**Kick-off: reusable arthroscope sheath with two stopcocks**

Clinics that use our 4 mm arthroscope want a sheath they can sterilise. It guides the scope into a joint, brings saline in and drains it, with a hose and a valve for each. The surgeon rotates the scope constantly; the hoses must hang still meanwhile.

**Volume and cost:** 1,500 a year, at a works cost of €180 or less.

**Fits our scope**
- Shaft 4 mm, reaching 173 mm beyond a plain 6 mm nose. The lens looks 30° sideways.
- Locating cone 1:6, 7.4 mm at its gauge plane. The nose ends 18 mm ahead of that plane.
- Two opposite lugs, 3.9 and 2.9 mm wide, 10.2 mm across, from 0.95 mm behind the plane to 1.55 mm ahead.

**Fits the hoses:** each port takes a male Luer lock (ISO 80369-7) and also a push-on hose of 7 mm bore.

**Targets**
- Tube 6.5 mm outside at most; thinner means a smaller wound.
- Open flow area of 6 mm² or more from port to tip, scope in place.
- No lasting bend from 20 N sideways at the tip; the tube holds a 90 N pull.
- The scope locks without play in a quarter turn or less, and stays locked.
- Valves go from open to shut in a quarter turn between stops, with 10 N or less at the finger, and stay where set.
- Any handle survives 30 N at its end.
- Turning the scope against the hoses takes 0.15 N·m or less.
- Works at 20 kPa; no leak at 100 kPa.
- 95 g or less without scope; 90 mm or less across the ports.
- 500 steam cycles at 134 °C. Wetted passages can be opened and brushed, using a hex key and a screwdriver at most.

**Shop:** we mill, turn, grind, lap, bend tube, cut sheet, weld, braze and polish. Regular suppliers do forging, casting, moulding in plastics and rubber, springs, heat treatment, plating and anodising.

The designer's answer:

**One channel or two**

The tube comes first, because the wound and the flow pull against each other. Separate inflow and outflow channels would let the joint be rinsed continuously. Round a 4 mm shaft, a 6 mm² gap needs a 4.86 mm bore. Add a 0.2 mm liner, a second 6 mm² gap and a 0.35 mm outer wall, and the tube is 6.64 mm outside, over the limit before any fitting clearance. So both valves share one channel.

With a 5.1 mm bore, the gap is π/4 × (5.1² − 4²) = 7.9 mm². A 0.35 mm wall makes the tube 5.8 mm outside. At 20 N on the tip and 122 mm of free length, the moment is 2,440 N·mm. The section modulus is 7.7 mm³, so the stress at the root is 317 MPa. Annealed 316L would bend; hard-drawn 316L, with a yield of 690 MPa, has a factor of 2.2. A 6.5 mm tube with the same bore would see only 146 MPa and could nearly be soft, but it makes a larger wound.

The drawn strength must survive the joint to the hub. A weld would anneal the root, so I silver-braze by induction, in seconds. The seat is 8 mm long with 0.05 mm a side. A 90 N pull over π × 5.8 × 8 = 146 mm² is 0.6 MPa.

The tip is bevelled at 30° to the axis over 8 mm. The lens sits in the bevel, 3 mm behind the point, and looks out of the open side. The rims are rounded to 0.12 mm. Three 2 mm side holes, 15 mm back, give the saline a second way out.

**Letting the hoses hang**

Swivel fittings on a fixed hub would turn about their own axes, but the ports would still go round with the scope. So both valves sit on one collar that turns on the body. A chamber turned round the body's core feeds it at every angle, between two O-rings. Two 3 mm cross holes lead into the bore. One would not do: where it meets the 0.55 mm gap round the scope it opens only π × 3 × 0.55 = 5.2 mm².

The collar runs on a 10.94 mm core in an 11 mm bore, between a flange and an M10 × 0.75 nut. The nut tightens on the core's shoulder and leaves the collar 0.15 mm of end play. The O-rings are squeezed 12%. I estimate 40 N of squeeze on each, so at a friction of 0.2 they drag with 2 × 40 × 0.2 × 5.5 = 88 N·mm.

**Valves that can be taken apart**

A ball valve has soft seats and pockets behind the ball that cannot be brushed. I choose a 1:6 taper plug in a lapped seat: one moving face that seals, turns and holds its setting. The duct is 3 mm, or 7.1 mm², the narrowest place on the path.

A spring pulls the plug into its seat. With 0.7 mm wire, 5 mm mean diameter and three active coils it gives 5.6 N/mm; 3 mm of preload makes 17 N. The cone multiplies this. Torque is friction × 17 × (3.9 / sin 4.76° + 2.5), the last term being the spring's foot. For friction from 0.05 to 0.15 that is 42 to 125 N·mm, or 3 to 9 N at a finger 14 mm out.

A hard 17-4PH plug is tempting against wear, but it grows less in steam than a 316 seat. Over 114 K the difference is about 5 µm on the diameter, which lets the plug sink some 30 µm; the cooling seat then shrinks onto it. So the plug is 303. Two austenitic steels can gall, but the cones bear at only 0.86 MPa and are greased.

The handle is a conical cap with a lever. It is keyed to the plug's tail by a flat and held by an M2 screw, so undoing one screw frees the plug. A tooth under the cap runs in a 130° track; the tooth takes 40°, which leaves 90°. At 30 N on its end, the 2.5 mm lever sees 256 MPa where it leaves the cap. That would bend soft stainless, so levers and caps are aged 17-4PH.

**Drawing the scope home**

A plain bayonet locks quickly but leaves play. A nut with 1 mm pitch removes it, but takes 324° for 0.9 mm. I use a ring with two claws, guided by two dog points in sloping slots. It climbs 0.9 mm in 60° and pulls the scope's lugs until the cone seats. The claws clamp at about 40°, and the last 20° hold 0.3 mm for tolerance and wear.

The slope is 0.86 mm per radian. Friction acts at about 4.5 mm on the claws and 5.2 mm on the dogs, so the ring locks itself above 0.86 / 9.7 = 0.09. A drag O-ring holds it elsewhere. One dog is the end of the ring's lever, the other the end of a guide screw. An open channel lets the lever's dog out, so with the guide screw removed the ring pulls off.

The ring is 6061 aluminium, anodised gold. In steel it would weigh 21 g instead of 7 g and bring the sheath to 96 g. Its lever is aged 17-4PH, since 30 N at the end could put about 340 MPa on the 2.05 mm thread relief.

**What €180 allows**

At 1,500 a year I pay for one tool only, a wax die for the collar. Collar, both valve housings and both ports are one investment casting in 316. Milling it from solid turns most of a 79 mm block to chips, and welding it from pieces adds joints to dress and seats that warp. Casting asks for blends and for stock on the bores, seats and ports, which are machined; the seats are lapped with their plugs.

The 90 mm span leaves 45 mm a side. The valve stands 18.5 mm from the axis and the port ends 21 mm further out. The Luer taper starts inside the hose barb and overlaps it by 2.5 mm, which shortens the port.

Most of the rest is turned from bar: body in 304, nut, plugs and guide screw in 303. The body then has its slots milled and its cone ground. O-rings and cap screws are bought; the springs are coiled to order.

**Putting it together**

1. Align the bevel with the keyways and braze the tube into the body.
2. Laser-weld the levers into their caps, age them together and push in the springs.
3. Put in the greased plugs, press on the handles and tighten the cap screws.
4. Fit the O-rings, those under the collar greased.
5. Screw the lever into the ring with threadlocker, push the ring on and fit the guide screw.
6. Slide the collar over the tube and tighten the nut.

**Check against the brief**

- Tube: met, 5.8 mm.
- Flow area: met, 7.1 mm² in the ducts and 7.9 mm² round the scope.
- Side load: 317 MPa in the tube, against 690 MPa as drawn, and about 118 MPa across the body's cross holes. To be tested on brazed samples, since the heat may soften the tube's root. The tube alone springs 2.8 mm at the tip, more than the 0.55 mm gap, so the scope carries some of it.
- 90 N pull: 0.6 MPa by the sum; to be tested on the same samples.
- Scope fit: met as drawn, with a 1:6 cone of 7.4 mm at the gauge plane, a 6.1 mm bore 0.5 mm deeper than the nose, and keyways of 4 and 3 mm.
- Scope lock: travel met, 60°; holding to be tested. Staying locked is missed as long as the guide screw can work loose.
- Valve travel: met, 90°. Staying set: met, with at least 42 N·mm of friction against less than 0.1 N·mm from the lever's weight. Effort: 3 to 9 N estimated, to be tested.
- 30 N on handles: the levers hold by the sums above, at 256 and 340 MPa, since 17-4PH yields at 725 MPa even when aged to H1150, its softer state; the valve levers' welds are to be tested.
- Swivel: about 0.09 N·m greased, to be tested. Dry, I expect about 0.18, which misses. So the collar O-rings get a medical grade of perfluoropolyether grease thickened with PTFE, which stands 134 °C and does not swell silicone, put on at assembly and after every cleaning. The plugs get the same grease. Washing does not dissolve it, so the old film is wiped off at each cleaning. That it is harmless in the joint, and that steam sterilises the faces under it, is to be tested before release, and the torque is to be measured with it after steam.
- Leaks and 500 steam cycles: to be tested.
- Mass: met, 82 g. Span: met, 79 mm.
- Luer and hose: ports drawn to the standard, with an 8.4 mm barb; to be gauged.
- Cleaning: met; nut, collar, plugs and ring all come off with fingers, a hex key and a screwdriver.
- Cost: not costed, so €180 is not shown; casting, machining and lapping are to be priced first.

Some weak spots stay open. One channel cannot fill and drain at once, so continuous rinsing needs a second cannula. With the scope out, the socket is open. I have yet to ask the buyer whether the clinics can work with both. Pressing a valve cap with more than 17 N lifts its plug up to 0.15 mm, and it can leak. The gap under the cap must shrink as far as the tolerances of plug, cap and collar allow, and the valve be leak-tested with its cap pressed. One cap design serves both sides, so the shut levers point opposite ways. Each plug must return to its own seat, greased; matching marks on plug and collar must be added, as the model has none. The guide screw can work loose and needs checking. Over a patient it could drop into the wound, so before release it needs a lock that stands steam and still yields to a screwdriver. Whether the thread is to grip by itself or the ring is to keep the screw captive has to be worked out; the grip after repeated steaming and removal is to be tested. The model does not yet include this lock.

design.py (build123d, millimetres) builds the pieces and their assembly, and ends with product, the parts list, where each made piece names the folder of its shop programs. Its other words: bodies: what moves as one, the first standing still; joins: how the copies of a body hold; joints: a tree, each at 0 in the pose drawn; holds_by: the pair that keeps a setting, or hand, or load; loose: taken away before the rest moves; stops: copies that meet at the end of a range; springs: their two ends; order: each copy with the way it comes from, and how far; show: about six seconds of the product at work; stands: false if it is held, hung or bolted down; comes_out: pulls right out; prop: only held or worked on; yearly: how many are made in a year; spec: the ratings, loads, sizes and flows of such a product.

FILE: design.py
from math import asin, atan, cos, degrees, radians, sin, tan

from build123d import *


# Heights on the sheath's axis
RING_TOP, SOCKET_TOP, NECK_LOW, NECK_TOP, FLANGE_LOW = 17, 20, 23.3, 39, 41.8
CORE_LOW, CORE_TOP, BOSS_TOP, TIP = 43, 57, 75, 197
DUCT_Z = (CORE_LOW + CORE_TOP) / 2
SHEATH_TURN = -17  # of the sheath in its collar
EDGE = 0.2  # broken edges

# Tube, hard drawn to a yield of 690 MPa or more, for a 4 mm scope
TUBE_D, BORE_D = 5.8, 5.1
TUBE_SEAT, TUBE_SEAT_D = 8, 5.9  # filled with silver braze from floor to mouth
TUBE_L = TIP - BOSS_TOP + TUBE_SEAT
BEVEL_L, BEVEL_ANGLE, TIP_R, RIM_R = 8, 30, 1.5, 0.12
SIDE_HOLE_D, SIDE_HOLE_Z, SIDE_HOLES = 2, TUBE_L - 15, 3

# O-rings: their bores, and the diameters and places of their grooves
CORD, GROOVE_W = 1.5, 2
SEAL, SEAL_D, SEAL_ZS = 8, 8.35, (DUCT_Z - 3.8, DUCT_Z + 3.8)  # close the ring chamber, squeezed 12%
DRAG, DRAG_D, DRAG_Z = 9, 9.1, 11.5  # keeps the locking ring where it is left, squeezed 20%
SOCKET_SEAL, SOCKET_SEAL_D, SOCKET_SEAL_Z = 5.5, 8.5, 16  # seals on the scope's nose, squeezed 17%

# The maker's own scope coupling: a cone with two lugs and a plain nose
SCOPE_L, NOSE_D, NOSE_Z = 173, 6, 21  # the lens lies in the bevel, SCOPE_L beyond the nose
CONE_D, TAPER = 7.4, 1 / 6  # at the socket's mouth; the stopcocks have the same taper
KEYWAYS, KEYWAY_H = ((90, 4), (270, 3)), 2  # angle from the ring lever and width, for the lugs
SCOPE_D, SCOPE_VIEW = 4, 30  # its shaft and its direction of view
NOSE_TIP_D, NOSE_LEAD = 5.2, 1.5  # leads the nose into the socket's O-ring
SCOPE_LUG_D, SCOPE_LUG_H, SCOPE_LUG_OUT, SCOPE_LUG_PLAY = 10.2, 2.5, 0.95, 0.1

# Collar and nut
COLLAR_D = 13.8
COLLAR_BORE, LEAD_IN_D, END_PLAY, DUCT_D = 11, 12, 0.15, 3
RELIEF_D, RELIEF_W = 12, 3.4  # keeps the ducts' edges off the passing O-ring
COLLAR_L = CORE_TOP - CORE_LOW - END_PLAY
NUT_H, NUT_LAND = 4, 0.9
NUT_TOP_D = 10.8  # wide enough for the thread to run through
DOME_IN, DOME_H = (COLLAR_D - NUT_TOP_D) / 2, NUT_H - NUT_LAND
DOME_R = (DOME_IN**2 + DOME_H**2) / (2 * DOME_IN)
FLUTES, FLUTE_D = 40, 1
FLUTE_LOW, FLUTE_TOP = (7.45, 0.5), (6.2, NUT_H)  # radius and height of a flute's centre line
NUT_THREAD, NUT_PITCH, NUT_THREAD_L, NUT_RELIEF = 10, 0.75, 3.9, 1.2  # M10 x 0.75

# Body
SOCKET_D, NECK_D, NECK_R, BOSS_D = 13.5, 8, 3, 8.4
CORE_D, CHAMBER_W = COLLAR_BORE - 0.06, 3.6
JOURNAL_D, JOURNAL_TOP = 11.4, 16  # under the ring
SOCKET_LOW, SOCKET_BORE, SOCKET_FLOOR = 3, NOSE_D + 0.1, NOSE_Z + 0.5
CONE_END = SOCKET_LOW + (CONE_D - SOCKET_BORE) / TAPER

# Locking ring
RING_D, RING_R, RING_MOUTH = 18.5, 0.9, 14.5
RING_BORE, FUNNEL_LOW, FUNNEL_TOP = JOURNAL_D + 0.1, 13, 15.5  # the funnel drains the mouth and leads the O-ring in
INDEX_D, INDEX_DEPTH = 1, 0.15
CLAW_H, CLAW_BORE = 1.5, CONE_D + 0.4  # bear on the scope's lugs where these stand out of the socket
GAP_REACH, GAP_PLAY, GAP_R = 5.5, 0.4, 1.1  # the scope's lugs pass between the claws
LOCK_TURN, LOCK_CLIMB = 60, 0.9  # the ring climbs as it turns and draws the scope into its cone
CLAMP_TURN = 40  # where the claws meet the lugs; the rest of the turn takes up 0.3 of tolerance and wear
PIN_Z, SPOT_D, SPOT_X = 7.5, 4.2, 9.1
RING_LEVER_D, RING_LEVER_L = 4, 8.7
HEAD_D, HEAD_H, HEAD_SLOT_W, HEAD_SLOT_H = 3.8, 1.1, 0.5, 0.6
STUD, STUD_PITCH, STUD_ROOT, STUD_L, STUD_RELIEF = 2.5, 0.35, 2.05, SPOT_X - RING_BORE / 2, 0.9  # M2.5 x 0.35
DOG_D, DOG_END = 2, 4.45

# Each dog runs in a blind cam slot, milled as two straight halves that face it
SLOT_W, SLOT_FLOOR, SLOT_END_PLAY = DOG_D + 0.1, 4.2, 0.02
SLOT_HALVES = [(way * LOCK_TURN / 4, PIN_Z + LOCK_CLIMB * (2 + way) / 4) for way in (-1, 1)]  # angle and height
SLOT_SLOPE = degrees(atan(LOCK_CLIMB / 2 / (JOURNAL_D / 2 + SPOT_X - DOG_END) / sin(radians(LOCK_TURN / 4))))
SLOT_L = JOURNAL_D * sin(radians(LOCK_TURN / 4) + asin(DOG_D / JOURNAL_D)) + 2 * SLOT_END_PLAY
EXIT_W, EXIT_FLOOR, EXIT_R = 2.6, 4.4, 1.05  # lets the lever's dog out: without its guide screw the ring pulls off

# Stopcock, about its own centre: plug along z, duct along x
VALVE_X, BARREL_D, BARREL_END, BARREL_R = 18.5, 10.8, 6.5, 0.9
STUB_D, PORT_D, BLEND_R = 7, 6.3, 1.5
BARB_D, BARB_X, BARB_END, PORT_END = 8.4, 10.5, 15.5, 21  # for hose of 7 mm bore
LUER_D, LUER_TAPER, LUER_L = 4.29, 0.06, 8  # female Luer, ISO 80369-7
LUG_D, LUG_W, LUG_T, LUG_R = 7.78, 3.2, 1, 1.1  # Luer lock, ISO 80369-7
SEAT_D, PLUG_PROUD = 8.6, 0.2
SEAT_FLOOR, CONE_TOP = 3.6, 3.2
TAIL_D, TAIL_TOP, TAIL_HOLE = 3.9, 10.6, 4.2
FLAT_X, FLAT_LOW, FLAT_PLAY, FLAT_R = 1.5, 8.6, 0.07, 0.8  # a flat on the tail keys the cap to the plug
CAP_LOW, SKIRT_TOP, STEM_LOW, STEM_D, CAP_TOP = BARREL_END + 0.15, 7.4, 10.1, 5.8, 15.2
SCREW, SCREW_PITCH, SCREW_L, SINK_D = 2, 0.4, 8, 4.48  # ISO 10642, flush in the stem's end, holds the cap on the tail
SCREW_HOLE, TAP_LOW, TAP_DRILL_LOW = 2.2, 6.4, 5.4
POCKET_D, SPRING_LOW, SPRING_TOP = 6, 4.4, 9
SPRING_D, WIRE, COILS, SPRING_FREE = 5.7, 0.7, 3, 7.6  # draws the plug into its lapped seat with 17 N
SPRING_L = SPRING_TOP - SPRING_LOW
NEST_D = SPRING_D - 0.08  # grips the end coil, so that the spring stays in the cap
VALVE_TURN, LEVER_Z, LEVER_L, LEVER_D, LEVER_END_D = 90, 12.2, 16, 2.5, 3
LEVER_FOOT = 1.5
STOP_R, STOP_FROM, STOP_TO, STOP_CORNER, STOP_LOW = 4.4, 115, 155, 0.4, 5.3  # stop tooth under the cap
TRACK_R, TRACK_FROM, TRACK_CORNER, TRACK_LOW = 4.6, STOP_FROM - VALVE_TURN, 0.55, 4.9  # its track in the barrel
STOPCOCKS = [Rot(0, turn, 0) * Pos(VALVE_X, 0, 0) * Rot(-90, 0, 0) for turn in (0, 180)]  # on the collar


def seat_r(z):
    return (SEAT_D - TAPER * (z + BARREL_END)) / 2


# Turned outlines: (radius, height) corners; a third figure rounds the corner
SOCKET_OUTLINE = [(JOURNAL_D / 2 - 0.4, SOCKET_LOW), (JOURNAL_D / 2, SOCKET_LOW + 0.4), (JOURNAL_D / 2, JOURNAL_TOP),
                  (SOCKET_D / 2, JOURNAL_TOP), (SOCKET_D / 2, SOCKET_TOP)]
NECK_OUTLINE = [(NECK_D / 2, NECK_LOW, NECK_R), (NECK_D / 2, NECK_TOP, NECK_R), (COLLAR_D / 2, FLANGE_LOW)]
CORE_OUTLINE = [(COLLAR_D / 2, CORE_LOW - EDGE), (COLLAR_D / 2 - EDGE, CORE_LOW), (CORE_D / 2, CORE_LOW), (CORE_D / 2, CORE_TOP),
                (NUT_THREAD / 2, CORE_TOP), (NUT_THREAD / 2, CORE_TOP + NUT_THREAD_L - 0.5), (NUT_THREAD / 2 - 0.5, CORE_TOP + NUT_THREAD_L),
                (BOSS_D / 2, CORE_TOP + NUT_THREAD_L), (BOSS_D / 2, BOSS_TOP, 0.5), (BOSS_D / 2 - 0.7, BOSS_TOP)]
SOCKET_INSIDE = [(CONE_D / 2 + EDGE, SOCKET_LOW), (CONE_D / 2 - TAPER * EDGE, SOCKET_LOW + 2 * EDGE), (SOCKET_BORE / 2, CONE_END),
                 (SOCKET_BORE / 2, SOCKET_FLOOR), (BORE_D / 2, SOCKET_FLOOR + 0.8)]
CORE_GROOVES = [*((SEAL_D, z, GROOVE_W) for z in SEAL_ZS), (SEAL_D, DUCT_Z, CHAMBER_W), (NUT_THREAD - 1, CORE_TOP + NUT_RELIEF / 2, NUT_RELIEF)]
COLLAR_MOUTH = [(LEAD_IN_D / 2, COLLAR_L / 2), (COLLAR_BORE / 2, COLLAR_L / 2 - 0.9)]
COLLAR_RELIEF = [(COLLAR_BORE / 2, RELIEF_W / 2 + 1.2), (RELIEF_D / 2, RELIEF_W / 2)]
RING_INSIDE = [(RING_MOUTH / 2, RING_TOP), (RING_MOUTH / 2, FUNNEL_TOP), (RING_BORE / 2, FUNNEL_LOW), (RING_BORE / 2, CLAW_H), (CLAW_BORE / 2, CLAW_H)]
PORT_OUTLINE = [(PORT_D / 2, BARB_X), (BARB_D / 2, BARB_X), (BARB_D / 2, BARB_X + 0.3), (PORT_D / 2, BARB_END), (PORT_D / 2, PORT_END - LUG_T),
                (LUG_D / 2, PORT_END - LUG_T), (LUG_D / 2, PORT_END - EDGE), (LUG_D / 2 - EDGE, PORT_END)]
LUER_INSIDE = [(LUER_D / 2, PORT_END), ((LUER_D - LUER_TAPER * LUER_L) / 2, PORT_END - LUER_L), (DUCT_D / 2, PORT_END - LUER_L)]
SEAT_INSIDE = [(SEAT_D / 2, -BARREL_END), (seat_r(SEAT_FLOOR), SEAT_FLOOR), (TAIL_HOLE / 2, SEAT_FLOOR)]
PLUG_LOW = -BARREL_END - PLUG_PROUD
PLUG_OUTLINE = [(TAIL_D / 2 - EDGE, TAIL_TOP), (TAIL_D / 2, TAIL_TOP - EDGE), (TAIL_D / 2, CONE_TOP), (seat_r(CONE_TOP), CONE_TOP),
                (SEAT_D / 2, -BARREL_END), (SEAT_D / 2 - PLUG_PROUD, PLUG_LOW)]
CAP_OUTLINE = [(0, CAP_TOP), (STEM_D / 2, CAP_TOP, 0.4), (STEM_D / 2, STEM_LOW, 0.5), (BARREL_D / 2, SKIRT_TOP), (BARREL_D / 2, CAP_LOW)]
CAP_POCKET = [(POCKET_D / 2, STOP_LOW), (POCKET_D / 2, SPRING_TOP - 1.5 * WIRE), (NEST_D / 2, SPRING_TOP - 0.75 * WIRE), (NEST_D / 2, SPRING_TOP)]
LEVER_OUTLINE = [(0, LEVER_L), (LEVER_END_D / 2, LEVER_L, 1.25), (LEVER_D / 2, STEM_D / 2), (LEVER_D / 2, LEVER_FOOT + EDGE), (LEVER_D / 2 - EDGE, LEVER_FOOT)]
DOG_POINT = [(DOG_D / 2 - EDGE, -DOG_END), (DOG_D / 2, EDGE - DOG_END), (DOG_D / 2, -STUD_L), (STUD / 2, (STUD - DOG_D) / 2 - STUD_L)]
STUD_NECK = [(STUD / 2, -STUD_RELIEF), (STUD_ROOT / 2, -STUD_RELIEF), (STUD_ROOT / 2, 0)]
RING_LEVER_GRIP = [(RING_LEVER_D / 2, 0), (RING_LEVER_D / 2, RING_LEVER_L, 1.8), (0, RING_LEVER_L)]
SCREW_HEAD = [(HEAD_D / 2, 0), (HEAD_D / 2, HEAD_H - 0.3, 0.5), (0.8, HEAD_H, 1.5), (0, HEAD_H)]
BEVEL = [(-TUBE_D / 2 - tan(radians(BEVEL_ANGLE)), TUBE_L - BEVEL_L - 1),
         (BEVEL_L * tan(radians(BEVEL_ANGLE)) - TUBE_D / 2, TUBE_L, TIP_R), (TUBE_D, TUBE_L)]


def section(*corners, plane=Plane.XZ):
    """A closed outline through the corners, rounded where a corner has a radius."""
    with BuildSketch(plane) as outline:
        Polygon(*(c[:2] for c in corners), align=None)
        for u, v, radius in (c for c in corners if len(c) == 3):
            fillet(outline.vertices().sort_by_distance((u, v, 0))[0], radius)
    return outline.sketch


def band(inner_d, outer_d, z, width):
    """The section of a groove or sleeve, centred at height z."""
    low, top = z - width / 2, z + width / 2
    return section((inner_d / 2, low), (outer_d / 2, low), (outer_d / 2, top), (inner_d / 2, top))


def sector(radius, start, end, corner):
    """A slice of a disc between two angles, with its outer corners rounded."""
    with BuildSketch() as outline:
        with BuildLine():
            rim = CenterArc((0, 0), radius, start, end - start)
            Polyline(rim @ 1, (0, 0), rim @ 0)
        make_face()
        fillet(outline.vertices().sort_by_distance((0, 0, 0))[1:], corner)
    return outline.sketch


def make_tube():
    with BuildPart() as tube:
        revolve(band(BORE_D, TUBE_D, TUBE_L / 2, TUBE_L), Axis.Z)
        bevel = section(*BEVEL, (TUBE_D, TUBE_L + 1), (BEVEL[0][0], TUBE_L + 1), plane=Plane.YZ)
        extrude(bevel, TUBE_D, both=True, mode=Mode.SUBTRACT)
        fillet([edge for edge in tube.edges() if edge.center().Z > SIDE_HOLE_Z and edge.geom_type != GeomType.LINE], RIM_R)
        with Locations((0, 0, SIDE_HOLE_Z)), PolarLocations(TUBE_D / 2, SIDE_HOLES, start_angle=90):
            Cylinder(SIDE_HOLE_D / 2, TUBE_D / 2, rotation=(0, 90, 0), mode=Mode.SUBTRACT)
    return tube.part


def make_body():
    with BuildPart() as body:
        seat = [(TUBE_SEAT_D / 2, BOSS_TOP), (TUBE_SEAT_D / 2, BOSS_TOP - TUBE_SEAT), (BORE_D / 2, BOSS_TOP - TUBE_SEAT)]
        revolve(section(*SOCKET_OUTLINE, *NECK_OUTLINE, *CORE_OUTLINE, *seat, *SOCKET_INSIDE[::-1]), Axis.Z)
        for d, z, width in (*CORE_GROOVES, (DRAG_D, DRAG_Z, GROOVE_W)):
            revolve(band(d, RING_D, z, width), Axis.Z, mode=Mode.SUBTRACT)
        revolve(band(BORE_D, SOCKET_SEAL_D, SOCKET_SEAL_Z, GROOVE_W), Axis.Z, mode=Mode.SUBTRACT)
        with Locations((0, 0, DUCT_Z)):
            Cylinder(DUCT_D / 2, COLLAR_D, rotation=(0, 90, 0), mode=Mode.SUBTRACT)
        for angle, z in SLOT_HALVES:
            for side in (0, 180):
                with BuildSketch(Plane.YZ.rotated((0, 0, side + angle)).offset(SLOT_FLOOR)), Locations((0, z)):
                    SlotOverall(SLOT_L, SLOT_W, rotation=SLOT_SLOPE)
                extrude(amount=SOCKET_D / 2, mode=Mode.SUBTRACT)
        with BuildSketch(Plane.XY.offset(SOCKET_LOW)), PolarLocations(EXIT_FLOOR, 1, -LOCK_TURN / 2):
            RectangleRounded(SOCKET_D, EXIT_W, EXIT_R, align=(Align.MIN, Align.CENTER))
        extrude(amount=PIN_Z - SOCKET_LOW + SLOT_W / 2, mode=Mode.SUBTRACT)
        with BuildSketch(Plane.XY.offset(SOCKET_LOW)):
            for angle, width in KEYWAYS:
                Rectangle(SOCKET_D, width, rotation=angle - LOCK_TURN / 2, align=(Align.MIN, Align.CENTER))
        extrude(amount=KEYWAY_H, mode=Mode.SUBTRACT)
    return body.part


def make_nut():
    with BuildPart() as nut:
        with BuildSketch(Plane.XZ):
            with BuildLine():
                rim = Polyline((NUT_TOP_D / 2, NUT_H), (NUT_THREAD / 2, NUT_H), (NUT_THREAD / 2, 0),
                               (COLLAR_D / 2 - EDGE, 0), (COLLAR_D / 2, EDGE), (COLLAR_D / 2, NUT_LAND))
                RadiusArc(rim @ 0, rim @ 1, DOME_R)
            make_face()
        revolve(axis=Axis.Z)
        slant = Vector(FLUTE_TOP[0] - FLUTE_LOW[0], 0, FLUTE_TOP[1] - FLUTE_LOW[1])
        with BuildSketch(Plane.XY.offset(FLUTE_LOW[1])), Locations((FLUTE_LOW[0], 0)):
            Circle(FLUTE_D / 2)
        flute = extrude(amount=slant.length, dir=slant, mode=Mode.PRIVATE)
        with PolarLocations(0, FLUTES):
            add(flute, mode=Mode.SUBTRACT)
    return nut.part


def lug_outline():
    """The port's end seen along the duct: the hub and its two lugs."""
    with BuildSketch() as lugs:
        Rectangle(2 * LUG_D, LUG_W)
        Circle(PORT_D / 2)
        fillet([v for v in lugs.vertices() if abs(v.X) < PORT_D / 2], LUG_R)
    return lugs.sketch


def valve_housing():
    """One barrel with its stub and port, solid."""
    with BuildPart() as housing:
        revolve(section((0, -BARREL_END), (BARREL_D / 2, -BARREL_END, BARREL_R), (BARREL_D / 2, BARREL_END), (0, BARREL_END)), Axis.Z)
        arm = [(0, -VALVE_X), (STUB_D / 2, -VALVE_X), (STUB_D / 2, 0), (PORT_D / 2, 0), *PORT_OUTLINE, (0, PORT_END)]
        revolve(section(*arm, plane=Plane.ZX), Axis.X)
        fillet(housing.edges().filter_by(GeomType.BSPLINE), BLEND_R)
        with BuildSketch(Plane.YZ.offset(PORT_END)):
            Circle(LUG_D * 0.6)
            add(lug_outline(), mode=Mode.SUBTRACT)
        extrude(amount=-LUG_T, mode=Mode.SUBTRACT)
    return housing.part


def valve_bores():
    """What is cut out of each housing: Luer taper, duct, seat, spring pocket and the stop's track."""
    with BuildPart() as bores:
        revolve(section((0, PORT_END), *LUER_INSIDE, (DUCT_D / 2, -VALVE_X), (0, -VALVE_X), plane=Plane.ZX), Axis.X)
        pocket = [(TAIL_HOLE / 2, SPRING_LOW), (POCKET_D / 2, SPRING_LOW), (POCKET_D / 2, BARREL_END), (0, BARREL_END)]
        revolve(section((0, -BARREL_END), *SEAT_INSIDE, *pocket), Axis.Z)
        with BuildSketch(Plane.XY.offset(TRACK_LOW)):
            add(sector(TRACK_R, TRACK_FROM, STOP_TO, TRACK_CORNER))
        extrude(amount=BARREL_END - TRACK_LOW)
    return bores.part


def collar_outside():
    """The collar and both valve housings are one casting."""
    housing = valve_housing()
    with BuildPart() as outside:
        Cylinder(COLLAR_D / 2, COLLAR_L, rotation=(0, 0, 90))
        chamfer(outside.edges().filter_by(GeomType.CIRCLE), EDGE)
        with Locations(*STOPCOCKS):
            add(housing)
        fillet(outside.edges().filter_by(GeomType.BSPLINE).filter_by_position(Axis.X, -COLLAR_D / 2 - EDGE, COLLAR_D / 2 + EDGE), BLEND_R)
    return outside.part


def make_collar():
    outside, bores = collar_outside(), valve_bores()
    with BuildPart() as collar:
        add(outside)
        half = [(0, COLLAR_L / 2), *COLLAR_MOUTH, *COLLAR_RELIEF]
        revolve(section(*half, *((r, -z) for r, z in half[::-1])), Axis.Z, mode=Mode.SUBTRACT)
        with Locations(*STOPCOCKS):
            add(bores, mode=Mode.SUBTRACT)
    return collar.part


def make_plug():
    with BuildPart() as plug:
        revolve(section((0, TAIL_TOP), *PLUG_OUTLINE, (0, PLUG_LOW)), Axis.Z)
        Cylinder(DUCT_D / 2, BARREL_D, rotation=(0, 90, 0), mode=Mode.SUBTRACT)
        with Locations((FLAT_X, 0, FLAT_LOW)):
            Box(TAIL_D, TAIL_D, TAIL_D, align=(Align.MIN, Align.CENTER, Align.MIN), mode=Mode.SUBTRACT)
        with Locations((0, 0, TAIL_TOP)):
            CounterBoreHole((SCREW - SCREW_PITCH) / 2, SCREW / 2, TAIL_TOP - TAP_LOW, TAIL_TOP - TAP_DRILL_LOW)
    return plug.part


def tail_socket():
    """The outline of the cap's socket for the flatted tail."""
    with BuildSketch() as socket:
        Circle(TAIL_D / 2 + FLAT_PLAY)
        split(bisect_by=Plane.YZ.offset(FLAT_X + FLAT_PLAY), keep=Keep.BOTTOM)
        fillet(socket.vertices(), FLAT_R)
    return socket.sketch


def make_cap():
    with BuildPart() as cap:
        revolve(section(*CAP_OUTLINE, (0, CAP_LOW)), Axis.Z)
        with BuildSketch(Plane.XY.offset(STOP_LOW)):
            add(sector(STOP_R, STOP_FROM, STOP_TO, STOP_CORNER))
        extrude(amount=CAP_LOW - STOP_LOW)
        revolve(section((0, STOP_LOW), *CAP_POCKET, (0, SPRING_TOP)), Axis.Z, mode=Mode.SUBTRACT)
        with BuildSketch(Plane.XY.offset(SPRING_TOP)):
            add(tail_socket())
        extrude(amount=TAIL_TOP - SPRING_TOP, mode=Mode.SUBTRACT)
        with Locations((0, 0, CAP_TOP)):
            CounterSinkHole(SCREW_HOLE / 2, SINK_D / 2, counter_sink_angle=90)
        with BuildSketch(Plane.YZ.offset(LEVER_FOOT)), Locations((0, LEVER_Z)):
            Circle(LEVER_D / 2)
        extrude(amount=STEM_D, mode=Mode.SUBTRACT)
    return cap.part


def make_cap_screw():
    with BuildPart() as screw:
        revolve(section((0, 0), (SINK_D / 2, 0), (SCREW / 2, (SCREW - SINK_D) / 2), (SCREW / 2, -SCREW_L), (0, -SCREW_L)), Axis.Z)
        with BuildSketch():
            RegularPolygon(0.65, 6, major_radius=False)
        extrude(amount=-0.8, mode=Mode.SUBTRACT)
    return screw.part


def make_valve_lever():
    with BuildPart() as lever:
        revolve(section(*LEVER_OUTLINE, (0, LEVER_FOOT)), Axis.Z)
    return lever.part


def make_spring():
    with BuildPart() as spring:
        revolve(band(SPRING_D - 2 * WIRE, SPRING_D, SPRING_L / 2, SPRING_L), Axis.Z)
    return spring.part


def make_ring():
    with BuildPart() as ring:
        revolve(section((CLAW_BORE / 2, 0), (RING_D / 2, 0, RING_R), (RING_D / 2, RING_TOP, RING_R), *RING_INSIDE), Axis.Z)
        with BuildSketch():
            for angle, width in KEYWAYS:
                RectangleRounded(GAP_REACH, width + GAP_PLAY, GAP_R, rotation=angle, align=(Align.MIN, Align.CENTER))
        extrude(amount=CLAW_H, mode=Mode.SUBTRACT)
        for side in (1, -1):
            with Locations(Plane((side * RING_D / 2, 0, PIN_Z), z_dir=(side, 0, 0))):
                CounterBoreHole(STUD / 2, SPOT_D / 2, RING_D / 2 - SPOT_X, RING_D / 2)
        with BuildSketch(), Locations((0, RING_D / 2 + INDEX_D / 2 - INDEX_DEPTH)):
            Circle(INDEX_D / 2)
        extrude(amount=RING_TOP, mode=Mode.SUBTRACT)
    return ring.part


def make_ring_lever():
    with BuildPart() as lever:
        revolve(section((0, -DOG_END), *DOG_POINT, *STUD_NECK, *RING_LEVER_GRIP), Axis.Z)
    return lever.part


def make_guide_screw():
    with BuildPart() as screw:
        revolve(section((0, -DOG_END), *DOG_POINT, *STUD_NECK, *SCREW_HEAD), Axis.Z)
        with Locations((0, 0, HEAD_H)):
            Box(2 * HEAD_D, HEAD_SLOT_W, 2 * HEAD_SLOT_H, mode=Mode.SUBTRACT)
    return screw.part


def make_o_ring(bore):  # as it lies in its groove, still round
    with BuildPart() as ring:
        Torus((bore + CORD) / 2, CORD / 2)
    return ring.part


def make_scope():  # the end that lies in the sheath, without the light post and eyepiece behind the ring
    with BuildPart() as scope:
        cone = [(CONE_D / 2, 0), (CONE_D / 2, SOCKET_LOW), (NOSE_D / 2, SOCKET_LOW + (CONE_D - NOSE_D) / TAPER)]
        nose = [(NOSE_D / 2, NOSE_Z - NOSE_LEAD), (NOSE_TIP_D / 2, NOSE_Z), (SCOPE_D / 2, NOSE_Z)]
        revolve(section((0, 0), *cone, *nose, (SCOPE_D / 2, TIP), (0, TIP)), Axis.Z)
        split(bisect_by=Plane(Pos(0, 0, NOSE_Z + SCOPE_L) * Rot(SCOPE_VIEW, 0, 0)), keep=Keep.BOTTOM)
        with BuildSketch(Plane.XY.offset(SOCKET_LOW - SCOPE_LUG_OUT)):
            for angle, width in KEYWAYS:
                Rectangle(SCOPE_LUG_D, width - SCOPE_LUG_PLAY, rotation=angle, align=(Align.MIN, Align.CENTER))
            Circle(SCOPE_LUG_D / 2, mode=Mode.INTERSECT)
        extrude(amount=SCOPE_LUG_H)
    return scope.part


SHEATH = Rot(0, 0, SHEATH_TURN)
VALVES = [Pos(0, 0, DUCT_Z) * place for place in STOPCOCKS]
STUDS = [SHEATH * Rot(0, 0, turn) * Pos(SPOT_X, 0, PIN_Z) * Rot(0, 90, 0) for turn in (0, 180)]

if __name__ == "__main__":
    plug, cap, screw, lever, spring = make_plug(), make_cap(), make_cap_screw(), make_valve_lever(), make_spring()
    seal = make_o_ring(SEAL_D)
    assembly = Compound(children=[
        SHEATH * Rot(0, 0, LOCK_TURN / 2) * make_body(),  # Body-1
        SHEATH * Pos(0, 0, BOSS_TOP - TUBE_SEAT) * make_tube(),  # Tube-1
        *[Pos(0, 0, z) * seal for z in SEAL_ZS],  # Collar O-ring
        Pos(0, 0, SOCKET_SEAL_Z) * make_o_ring(SOCKET_SEAL),  # Socket O-ring-1
        Pos(0, 0, DRAG_Z) * make_o_ring(DRAG_D),  # Drag O-ring-1
        SHEATH * make_ring(),  # Locking ring-1
        STUDS[0] * make_ring_lever(),  # Ring lever-1
        STUDS[1] * make_guide_screw(),  # Guide screw-1
        Pos(0, 0, DUCT_Z) * make_collar(),  # Collar-1
        Pos(0, 0, CORE_TOP) * make_nut(),  # Collar nut-1
        *[valve * plug for valve in VALVES],  # Plug
        *[valve * Pos(0, 0, SPRING_LOW) * spring for valve in VALVES],  # Valve spring
        *[valve * cap for valve in VALVES],  # Spring cap
        *[valve * Pos(0, 0, LEVER_Z) * Rot(0, 90, 0) * lever for valve in VALVES],  # Valve lever
        *[valve * Pos(0, 0, CAP_TOP) * screw for valve in VALVES],  # Cap screw
        SHEATH * make_scope(),  # Arthroscope-1
    ])


def thread(male, d, pitch, start, end):
    return {"male": male, "d": d, "pitch": pitch, "from": start, "to": end}


def made(folder, material, finish, *threads):
    return {"folder": folder, "material": material, "finish": finish, **({"threads": list(threads)} if threads else {})}


def on_ring(radius, z=0):
    """A point on the ring lever's line."""
    return [radius * cos(radians(SHEATH_TURN)), radius * sin(radians(SHEATH_TURN)), z]


def valve_steps(n, side):
    return [{"group": f"handle {n}", "steps": [{"put": [f"Spring cap-{n}"]},
                                               {"put": [f"Valve lever-{n}"], "from": [side, 0, 0], "travel": 10},
                                               {"put": [f"Valve spring-{n}"], "from": [0, -1, 0], "travel": 10}]},
            {"put": [f"Plug-{n}"], "from": [0, -1, 0], "travel": 30},
            {"put": [f"@handle {n}"], "from": [0, 1, 0], "travel": 15},
            {"put": [f"Cap screw-{n}"], "from": [0, 1, 0], "travel": 15}]


def valve_drag(n):
    """The spring wedges the cone into its seat, and its foot rubs on the pocket's floor."""
    return [[f"Plug-{n}", "Collar-1"], f"Valve spring-{n}", [f"Valve spring-{n}", "Collar-1"]]


SIDES = ((1, 1, "inflow"), (2, -1, "outflow"))
STUD_THREAD = thread(True, STUD, STUD_PITCH, [0, 0, -STUD_RELIEF], [0, 0, -STUD_L])
NUT_OFF = 360 * NUT_THREAD_L / NUT_PITCH
SHUT = {name: VALVE_TURN for _, _, name in SIDES}
BRIGHT, MATT = "polished stainless steel", "matt stainless steel"

product = {
    "name": "Arthroscope sheath with two rotating stopcocks",
    "yearly": 1500,
    "pieces": {
        "Body": made("body", "stainless steel 304", BRIGHT, thread(True, NUT_THREAD, NUT_PITCH, [0, 0, CORE_TOP + NUT_RELIEF], [0, 0, CORE_TOP + NUT_THREAD_L])),
        "Tube": made("tube", "stainless steel 316L", BRIGHT),
        "Collar": made("collar", "stainless steel 316", MATT),
        "Collar nut": made("collar_nut", "stainless steel 303", BRIGHT, thread(False, NUT_THREAD, NUT_PITCH, [0, 0, 0], [0, 0, NUT_H])),
        # The greased plug is austenitic like its seat, so that the seat does not shrink onto it after steam
        "Plug": made("plug", "stainless steel 303", MATT, thread(False, SCREW, SCREW_PITCH, [0, 0, TAIL_TOP], [0, 0, TAP_LOW])),
        "Spring cap": made("spring_cap", "stainless steel 17-4PH", MATT),
        "Cap screw": {"bought": f"ISO10642 M{SCREW}x{SCREW_L}", "material": "stainless steel 316", "finish": MATT},
        "Valve lever": made("valve_lever", "stainless steel 17-4PH", BRIGHT),
        "Valve spring": made("valve_spring", "stainless steel 304", "stainless steel"),
        "Locking ring": made("locking_ring", "aluminium 6061-T6", "#c9962e gold anodised",
                             *(thread(False, STUD, STUD_PITCH, [s * SPOT_X, 0, PIN_Z], [s * RING_BORE / 2, 0, PIN_Z]) for s in (1, -1))),
        "Ring lever": made("ring_lever", "stainless steel 17-4PH", BRIGHT, STUD_THREAD),
        "Guide screw": made("guide_screw", "stainless steel 303", BRIGHT, STUD_THREAD),
        **{name: {"bought": f"ORING {d}x{CORD}", "material": "silicone", "finish": "black rubber"}
           for name, d in (("Collar O-ring", SEAL), ("Socket O-ring", SOCKET_SEAL), ("Drag O-ring", DRAG))},
        # The scope is separate ware that the sheath only holds
        "Arthroscope": {"bought": f"arthroscope {SCOPE_D} x {SCOPE_L}", "material": "stainless steel 304", "finish": BRIGHT, "prop": True},
    },
    "bodies": {
        "sheath": ["Body-1", "Tube-1"],
        "ring": ["Locking ring-1", "Ring lever-1", "Guide screw-1"],
        "nut": ["Collar nut-1"],
        "collar": ["Collar-1"],
        "scope": ["Arthroscope-1"],
        **{f"{name} plug": [f"{piece}-{n}" for piece in ("Plug", "Spring cap", "Valve spring", "Valve lever", "Cap screw")] for n, _, name in SIDES},
    },
    "joins": [["Tube-1", "Body-1", "solder"],
              *([f"Valve lever-{n}", f"Spring cap-{n}", "weld"] for n in (1, 2)),  # by laser, all round, before both are aged
              ["Ring lever-1", "Locking ring-1", "glue"]],  # a steam-proof threadlocker
    "joints": [
        {"name": "scope", "type": "slide", "on": "sheath", "moves": "scope", "at": [0, 0, SOCKET_LOW], "axis": [0, 0, -1], "range": [0, TIP],
         "loose": True, "holds_by": ["Socket O-ring-1", "Arthroscope-1"]},
        {"name": "lock", "type": "screw", "on": "sheath", "moves": "ring", "at": [0, 0, PIN_Z], "axis": [0, 0, 1], "range": [0, LOCK_TURN],
         "pitch": LOCK_CLIMB * 360 / LOCK_TURN, "holds_by": ["Drag O-ring-1", "Locking ring-1"]},
        {"name": "nut", "type": "screw", "on": "sheath", "moves": "nut", "at": [0, 0, CORE_TOP], "axis": [0, 0, 1], "range": [0, NUT_OFF],
         "pitch": NUT_PITCH, "comes_out": True},
        # With the nut off, the collar also pulls off over the tube for cleaning
        {"name": "swivel", "type": "hinge", "on": "sheath", "moves": "collar", "at": [0, 0, DUCT_Z], "axis": [0, 0, 1],
         "holds_by": ["Collar O-ring-1", "Collar-1"]},
        # Undoing a cap screw slackens the spring, and then cap and plug also come out for cleaning
        *({"name": name, "type": "hinge", "on": "collar", "moves": f"{name} plug", "at": [side * VALVE_X, 0, DUCT_Z], "axis": [0, -1, 0],
           "range": [0, VALVE_TURN], "holds_by": [f"Plug-{n}", "Collar-1"]} for n, side, name in SIDES),
    ],
    "stops": [*({"joint": "lock", "at": at, "between": ["Guide screw-1", "Body-1"]} for at in (0, LOCK_TURN)),
              {"joint": "scope", "at": 0, "between": ["Arthroscope-1", "Body-1"]},
              {"joint": "nut", "at": 0, "between": ["Collar nut-1", "Body-1"]},
              *({"joint": name, "at": at, "between": [f"Spring cap-{n}", "Collar-1"]} for n, _, name in SIDES for at in (0, VALVE_TURN))],
    "springs": [{"copy": f"Valve spring-{n}", "from": ["collar", [side * VALVE_X, SPRING_LOW, DUCT_Z]],
                 "to": [f"{name} plug", [side * VALVE_X, SPRING_TOP, DUCT_Z]]} for n, side, name in SIDES],
    "order": [
        {"put": ["Body-1"]},
        {"put": ["Tube-1"], "from": [0, 0, 1], "travel": 15},
        {"group": "stopcocks", "steps": [
            {"put": ["Collar-1"]},
            *(step for n, side, _ in SIDES for step in valve_steps(n, side))]},
        {"put": ["Collar O-ring-1"], "from": [0, 0, 1], "travel": TIP},
        {"put": ["Collar O-ring-2"], "from": [0, 0, 1], "travel": TIP},
        {"put": ["Socket O-ring-1"], "from": [0, 0, -1], "travel": 20},
        {"put": ["Drag O-ring-1"], "from": [0, 0, -1], "travel": 20},
        {"group": "ring", "steps": [{"put": ["Locking ring-1"]}, {"put": ["Ring lever-1"], "from": on_ring(1), "travel": 10}]},
        {"put": ["@ring"], "from": [0, 0, -1], "travel": 20},
        {"put": ["Guide screw-1"], "from": on_ring(-1), "travel": 10},
        {"put": ["@stopcocks"], "from": [0, 0, 1], "travel": TIP},
        {"put": ["Collar nut-1"], "from": [0, 0, 1], "travel": TIP},
        {"put": ["Arthroscope-1"], "from": [0, 0, -1], "travel": TIP},
    ],
    "show": [{"move": {"lock": CLAMP_TURN}, "seconds": 1},
             {"move": {"outflow": VALVE_TURN}, "seconds": 0.8},
             {"move": {"swivel": 180}, "seconds": 1.6},
             {"move": {"inflow": VALVE_TURN, "outflow": 0}, "seconds": 1},
             {"move": {"swivel": 360}, "seconds": 1.2},
             {"move": {"inflow": 0, "lock": 0}, "seconds": 0.8}],
    "stands": False,  # in use it is held in the hand, and the scope goes in through the ring
    "spec": {
        "size": [2 * (VALVE_X + PORT_END), None, TIP],
        "grams": 82,  # without the scope
        "mates": [["Collar-1", "luer female lock"]],
        "wetted": ["Tube-1", "Body-1", "Collar-1", "Socket O-ring-1", *(f"{name}-{n}" for name in ("Plug", "Collar O-ring") for n in (1, 2))],
        "meets": ["saline", "water", "ethanol", "autoclave"],
        "range_c": [10, 134],
        "bar": 0.2,
        "flows": [{"of": "saline", "bar": 0.2, "in": [side * (VALVE_X + PORT_END - 1), 0, DUCT_Z], "out": [(BORE_D + SCOPE_D) / 4, 0, TIP - 20], "bore": DUCT_D,
                   "open": {**SHUT, name: 0}, "shut": SHUT} for _, side, name in SIDES],
        "loads": [{"on": "Tube-1", "newtons": 90, "way": [0, 0, 1], "at": [0, 0, TIP - 20]},
                  {"on": "Tube-1", "newtons": 20, "way": [1, 0, 0], "at": [0, 0, TIP - BEVEL_L]},  # levering in the joint
                  *({"joint": name, "newtons": 30} for name in ("lock", "inflow", "outflow")),
                  {"in": "Body-1", "bar": 1}],
        # At a friction of 0.2, each collar O-ring (40 N) drags with 45 N mm and the drag O-ring (92 N) with 105; the curves of lock, swivel and nut are torques
        "acts": [
            {"act": "push the scope in", "joint": "scope", "from": TIP, "to": 0, "grip": "Arthroscope-1", "at": [0, 0, 0], "hold": "Body-1",
             "by": [["Socket O-ring-1", "Arthroscope-1"]], "curve": [[TIP, 0.3], [4.5, 0.3], [3.5, 10], [3, 7], [0, 7]], "source": "worked"},
            {"act": "lock the scope", "joint": "lock", "from": 0, "to": CLAMP_TURN, "grip": "Ring lever-1", "at": on_ring(SPOT_X + 6, PIN_Z), "hold": "Body-1",
             "by": [["Drag O-ring-1", "Locking ring-1"], ["Locking ring-1", "Arthroscope-1"]], "curve": [[0, 0], [2, 135], [6, 105], [CLAMP_TURN - 2, 105], [CLAMP_TURN, 220]], "source": "worked"},
            *({"act": f"shut the {name} valve", "joint": name, "from": 0, "to": VALVE_TURN, "grip": f"Valve lever-{n}", "hold": "Collar-1",
               "at": [side * (VALVE_X + LEVER_L - 2), LEVER_Z, DUCT_Z], "by": valve_drag(n),
               "curve": [[0, 0], [2, 4], [VALVE_TURN, 4]], "source": "worked"} for n, side, name in SIDES),
            {"act": "luer lock", "mate": "luer male lock", "from": 0, "to": 180, "hold": "Collar-1", "at": [VALVE_X + PORT_END, 0, DUCT_Z],
             "by": ["Luer taper"], "curve": [[0, 2], [130, 10], [180, 120]], "source": "worked"},  # the peak is that of ISO 80369-7
            {"act": "hose on barb", "mate": "hose of 7 mm bore", "from": 0, "to": 14, "hold": "Collar-1", "at": [-VALVE_X - PORT_END, 0, DUCT_Z],
             "by": ["stretch of the hose"], "curve": [[0, 0], [1, 15], [5.5, 18], [10.5, 40], [14, 32]], "source": "worked"},
            {"act": "open the inflow valve", "joint": "inflow", "from": VALVE_TURN, "to": 0, "grip": "Valve lever-1", "hold": "Collar-1",
             "at": [VALVE_X + LEVER_L - 2, LEVER_Z, DUCT_Z], "by": valve_drag(1),
             "curve": [[VALVE_TURN, 0], [VALVE_TURN - 2, 4], [0, 4]], "source": "worked"},
            {"act": "swivel the collar", "joint": "swivel", "from": 0, "to": 360, "grip": "Collar-1", "at": [VALVE_X, 0, DUCT_Z + BARREL_D / 2], "hold": "Body-1",
             "by": [[f"Collar O-ring-{n}", "Collar-1"] for n in (1, 2)], "curve": [[0, 0], [3, 120], [8, 90], [360, 90]], "source": "worked"},
            {"act": "free the scope", "joint": "lock", "from": CLAMP_TURN, "to": 0, "grip": "Ring lever-1", "at": on_ring(SPOT_X + 6, PIN_Z), "hold": "Body-1",
             "by": [["Drag O-ring-1", "Locking ring-1"], ["Locking ring-1", "Arthroscope-1"]], "curve": [[CLAMP_TURN, 180], [CLAMP_TURN - 2, 105], [0, 105]], "source": "worked"},
            {"act": "undo the collar nut", "joint": "nut", "from": 0, "to": NUT_OFF, "grip": "Collar nut-1", "at": [COLLAR_D / 2, 0, CORE_TOP + NUT_LAND], "hold": "Body-1",
             "by": [["Collar nut-1", "Body-1"]], "curve": [[0, 250], [10, 5], [NUT_OFF, 3]], "source": "worked"},
        ],
    },
}
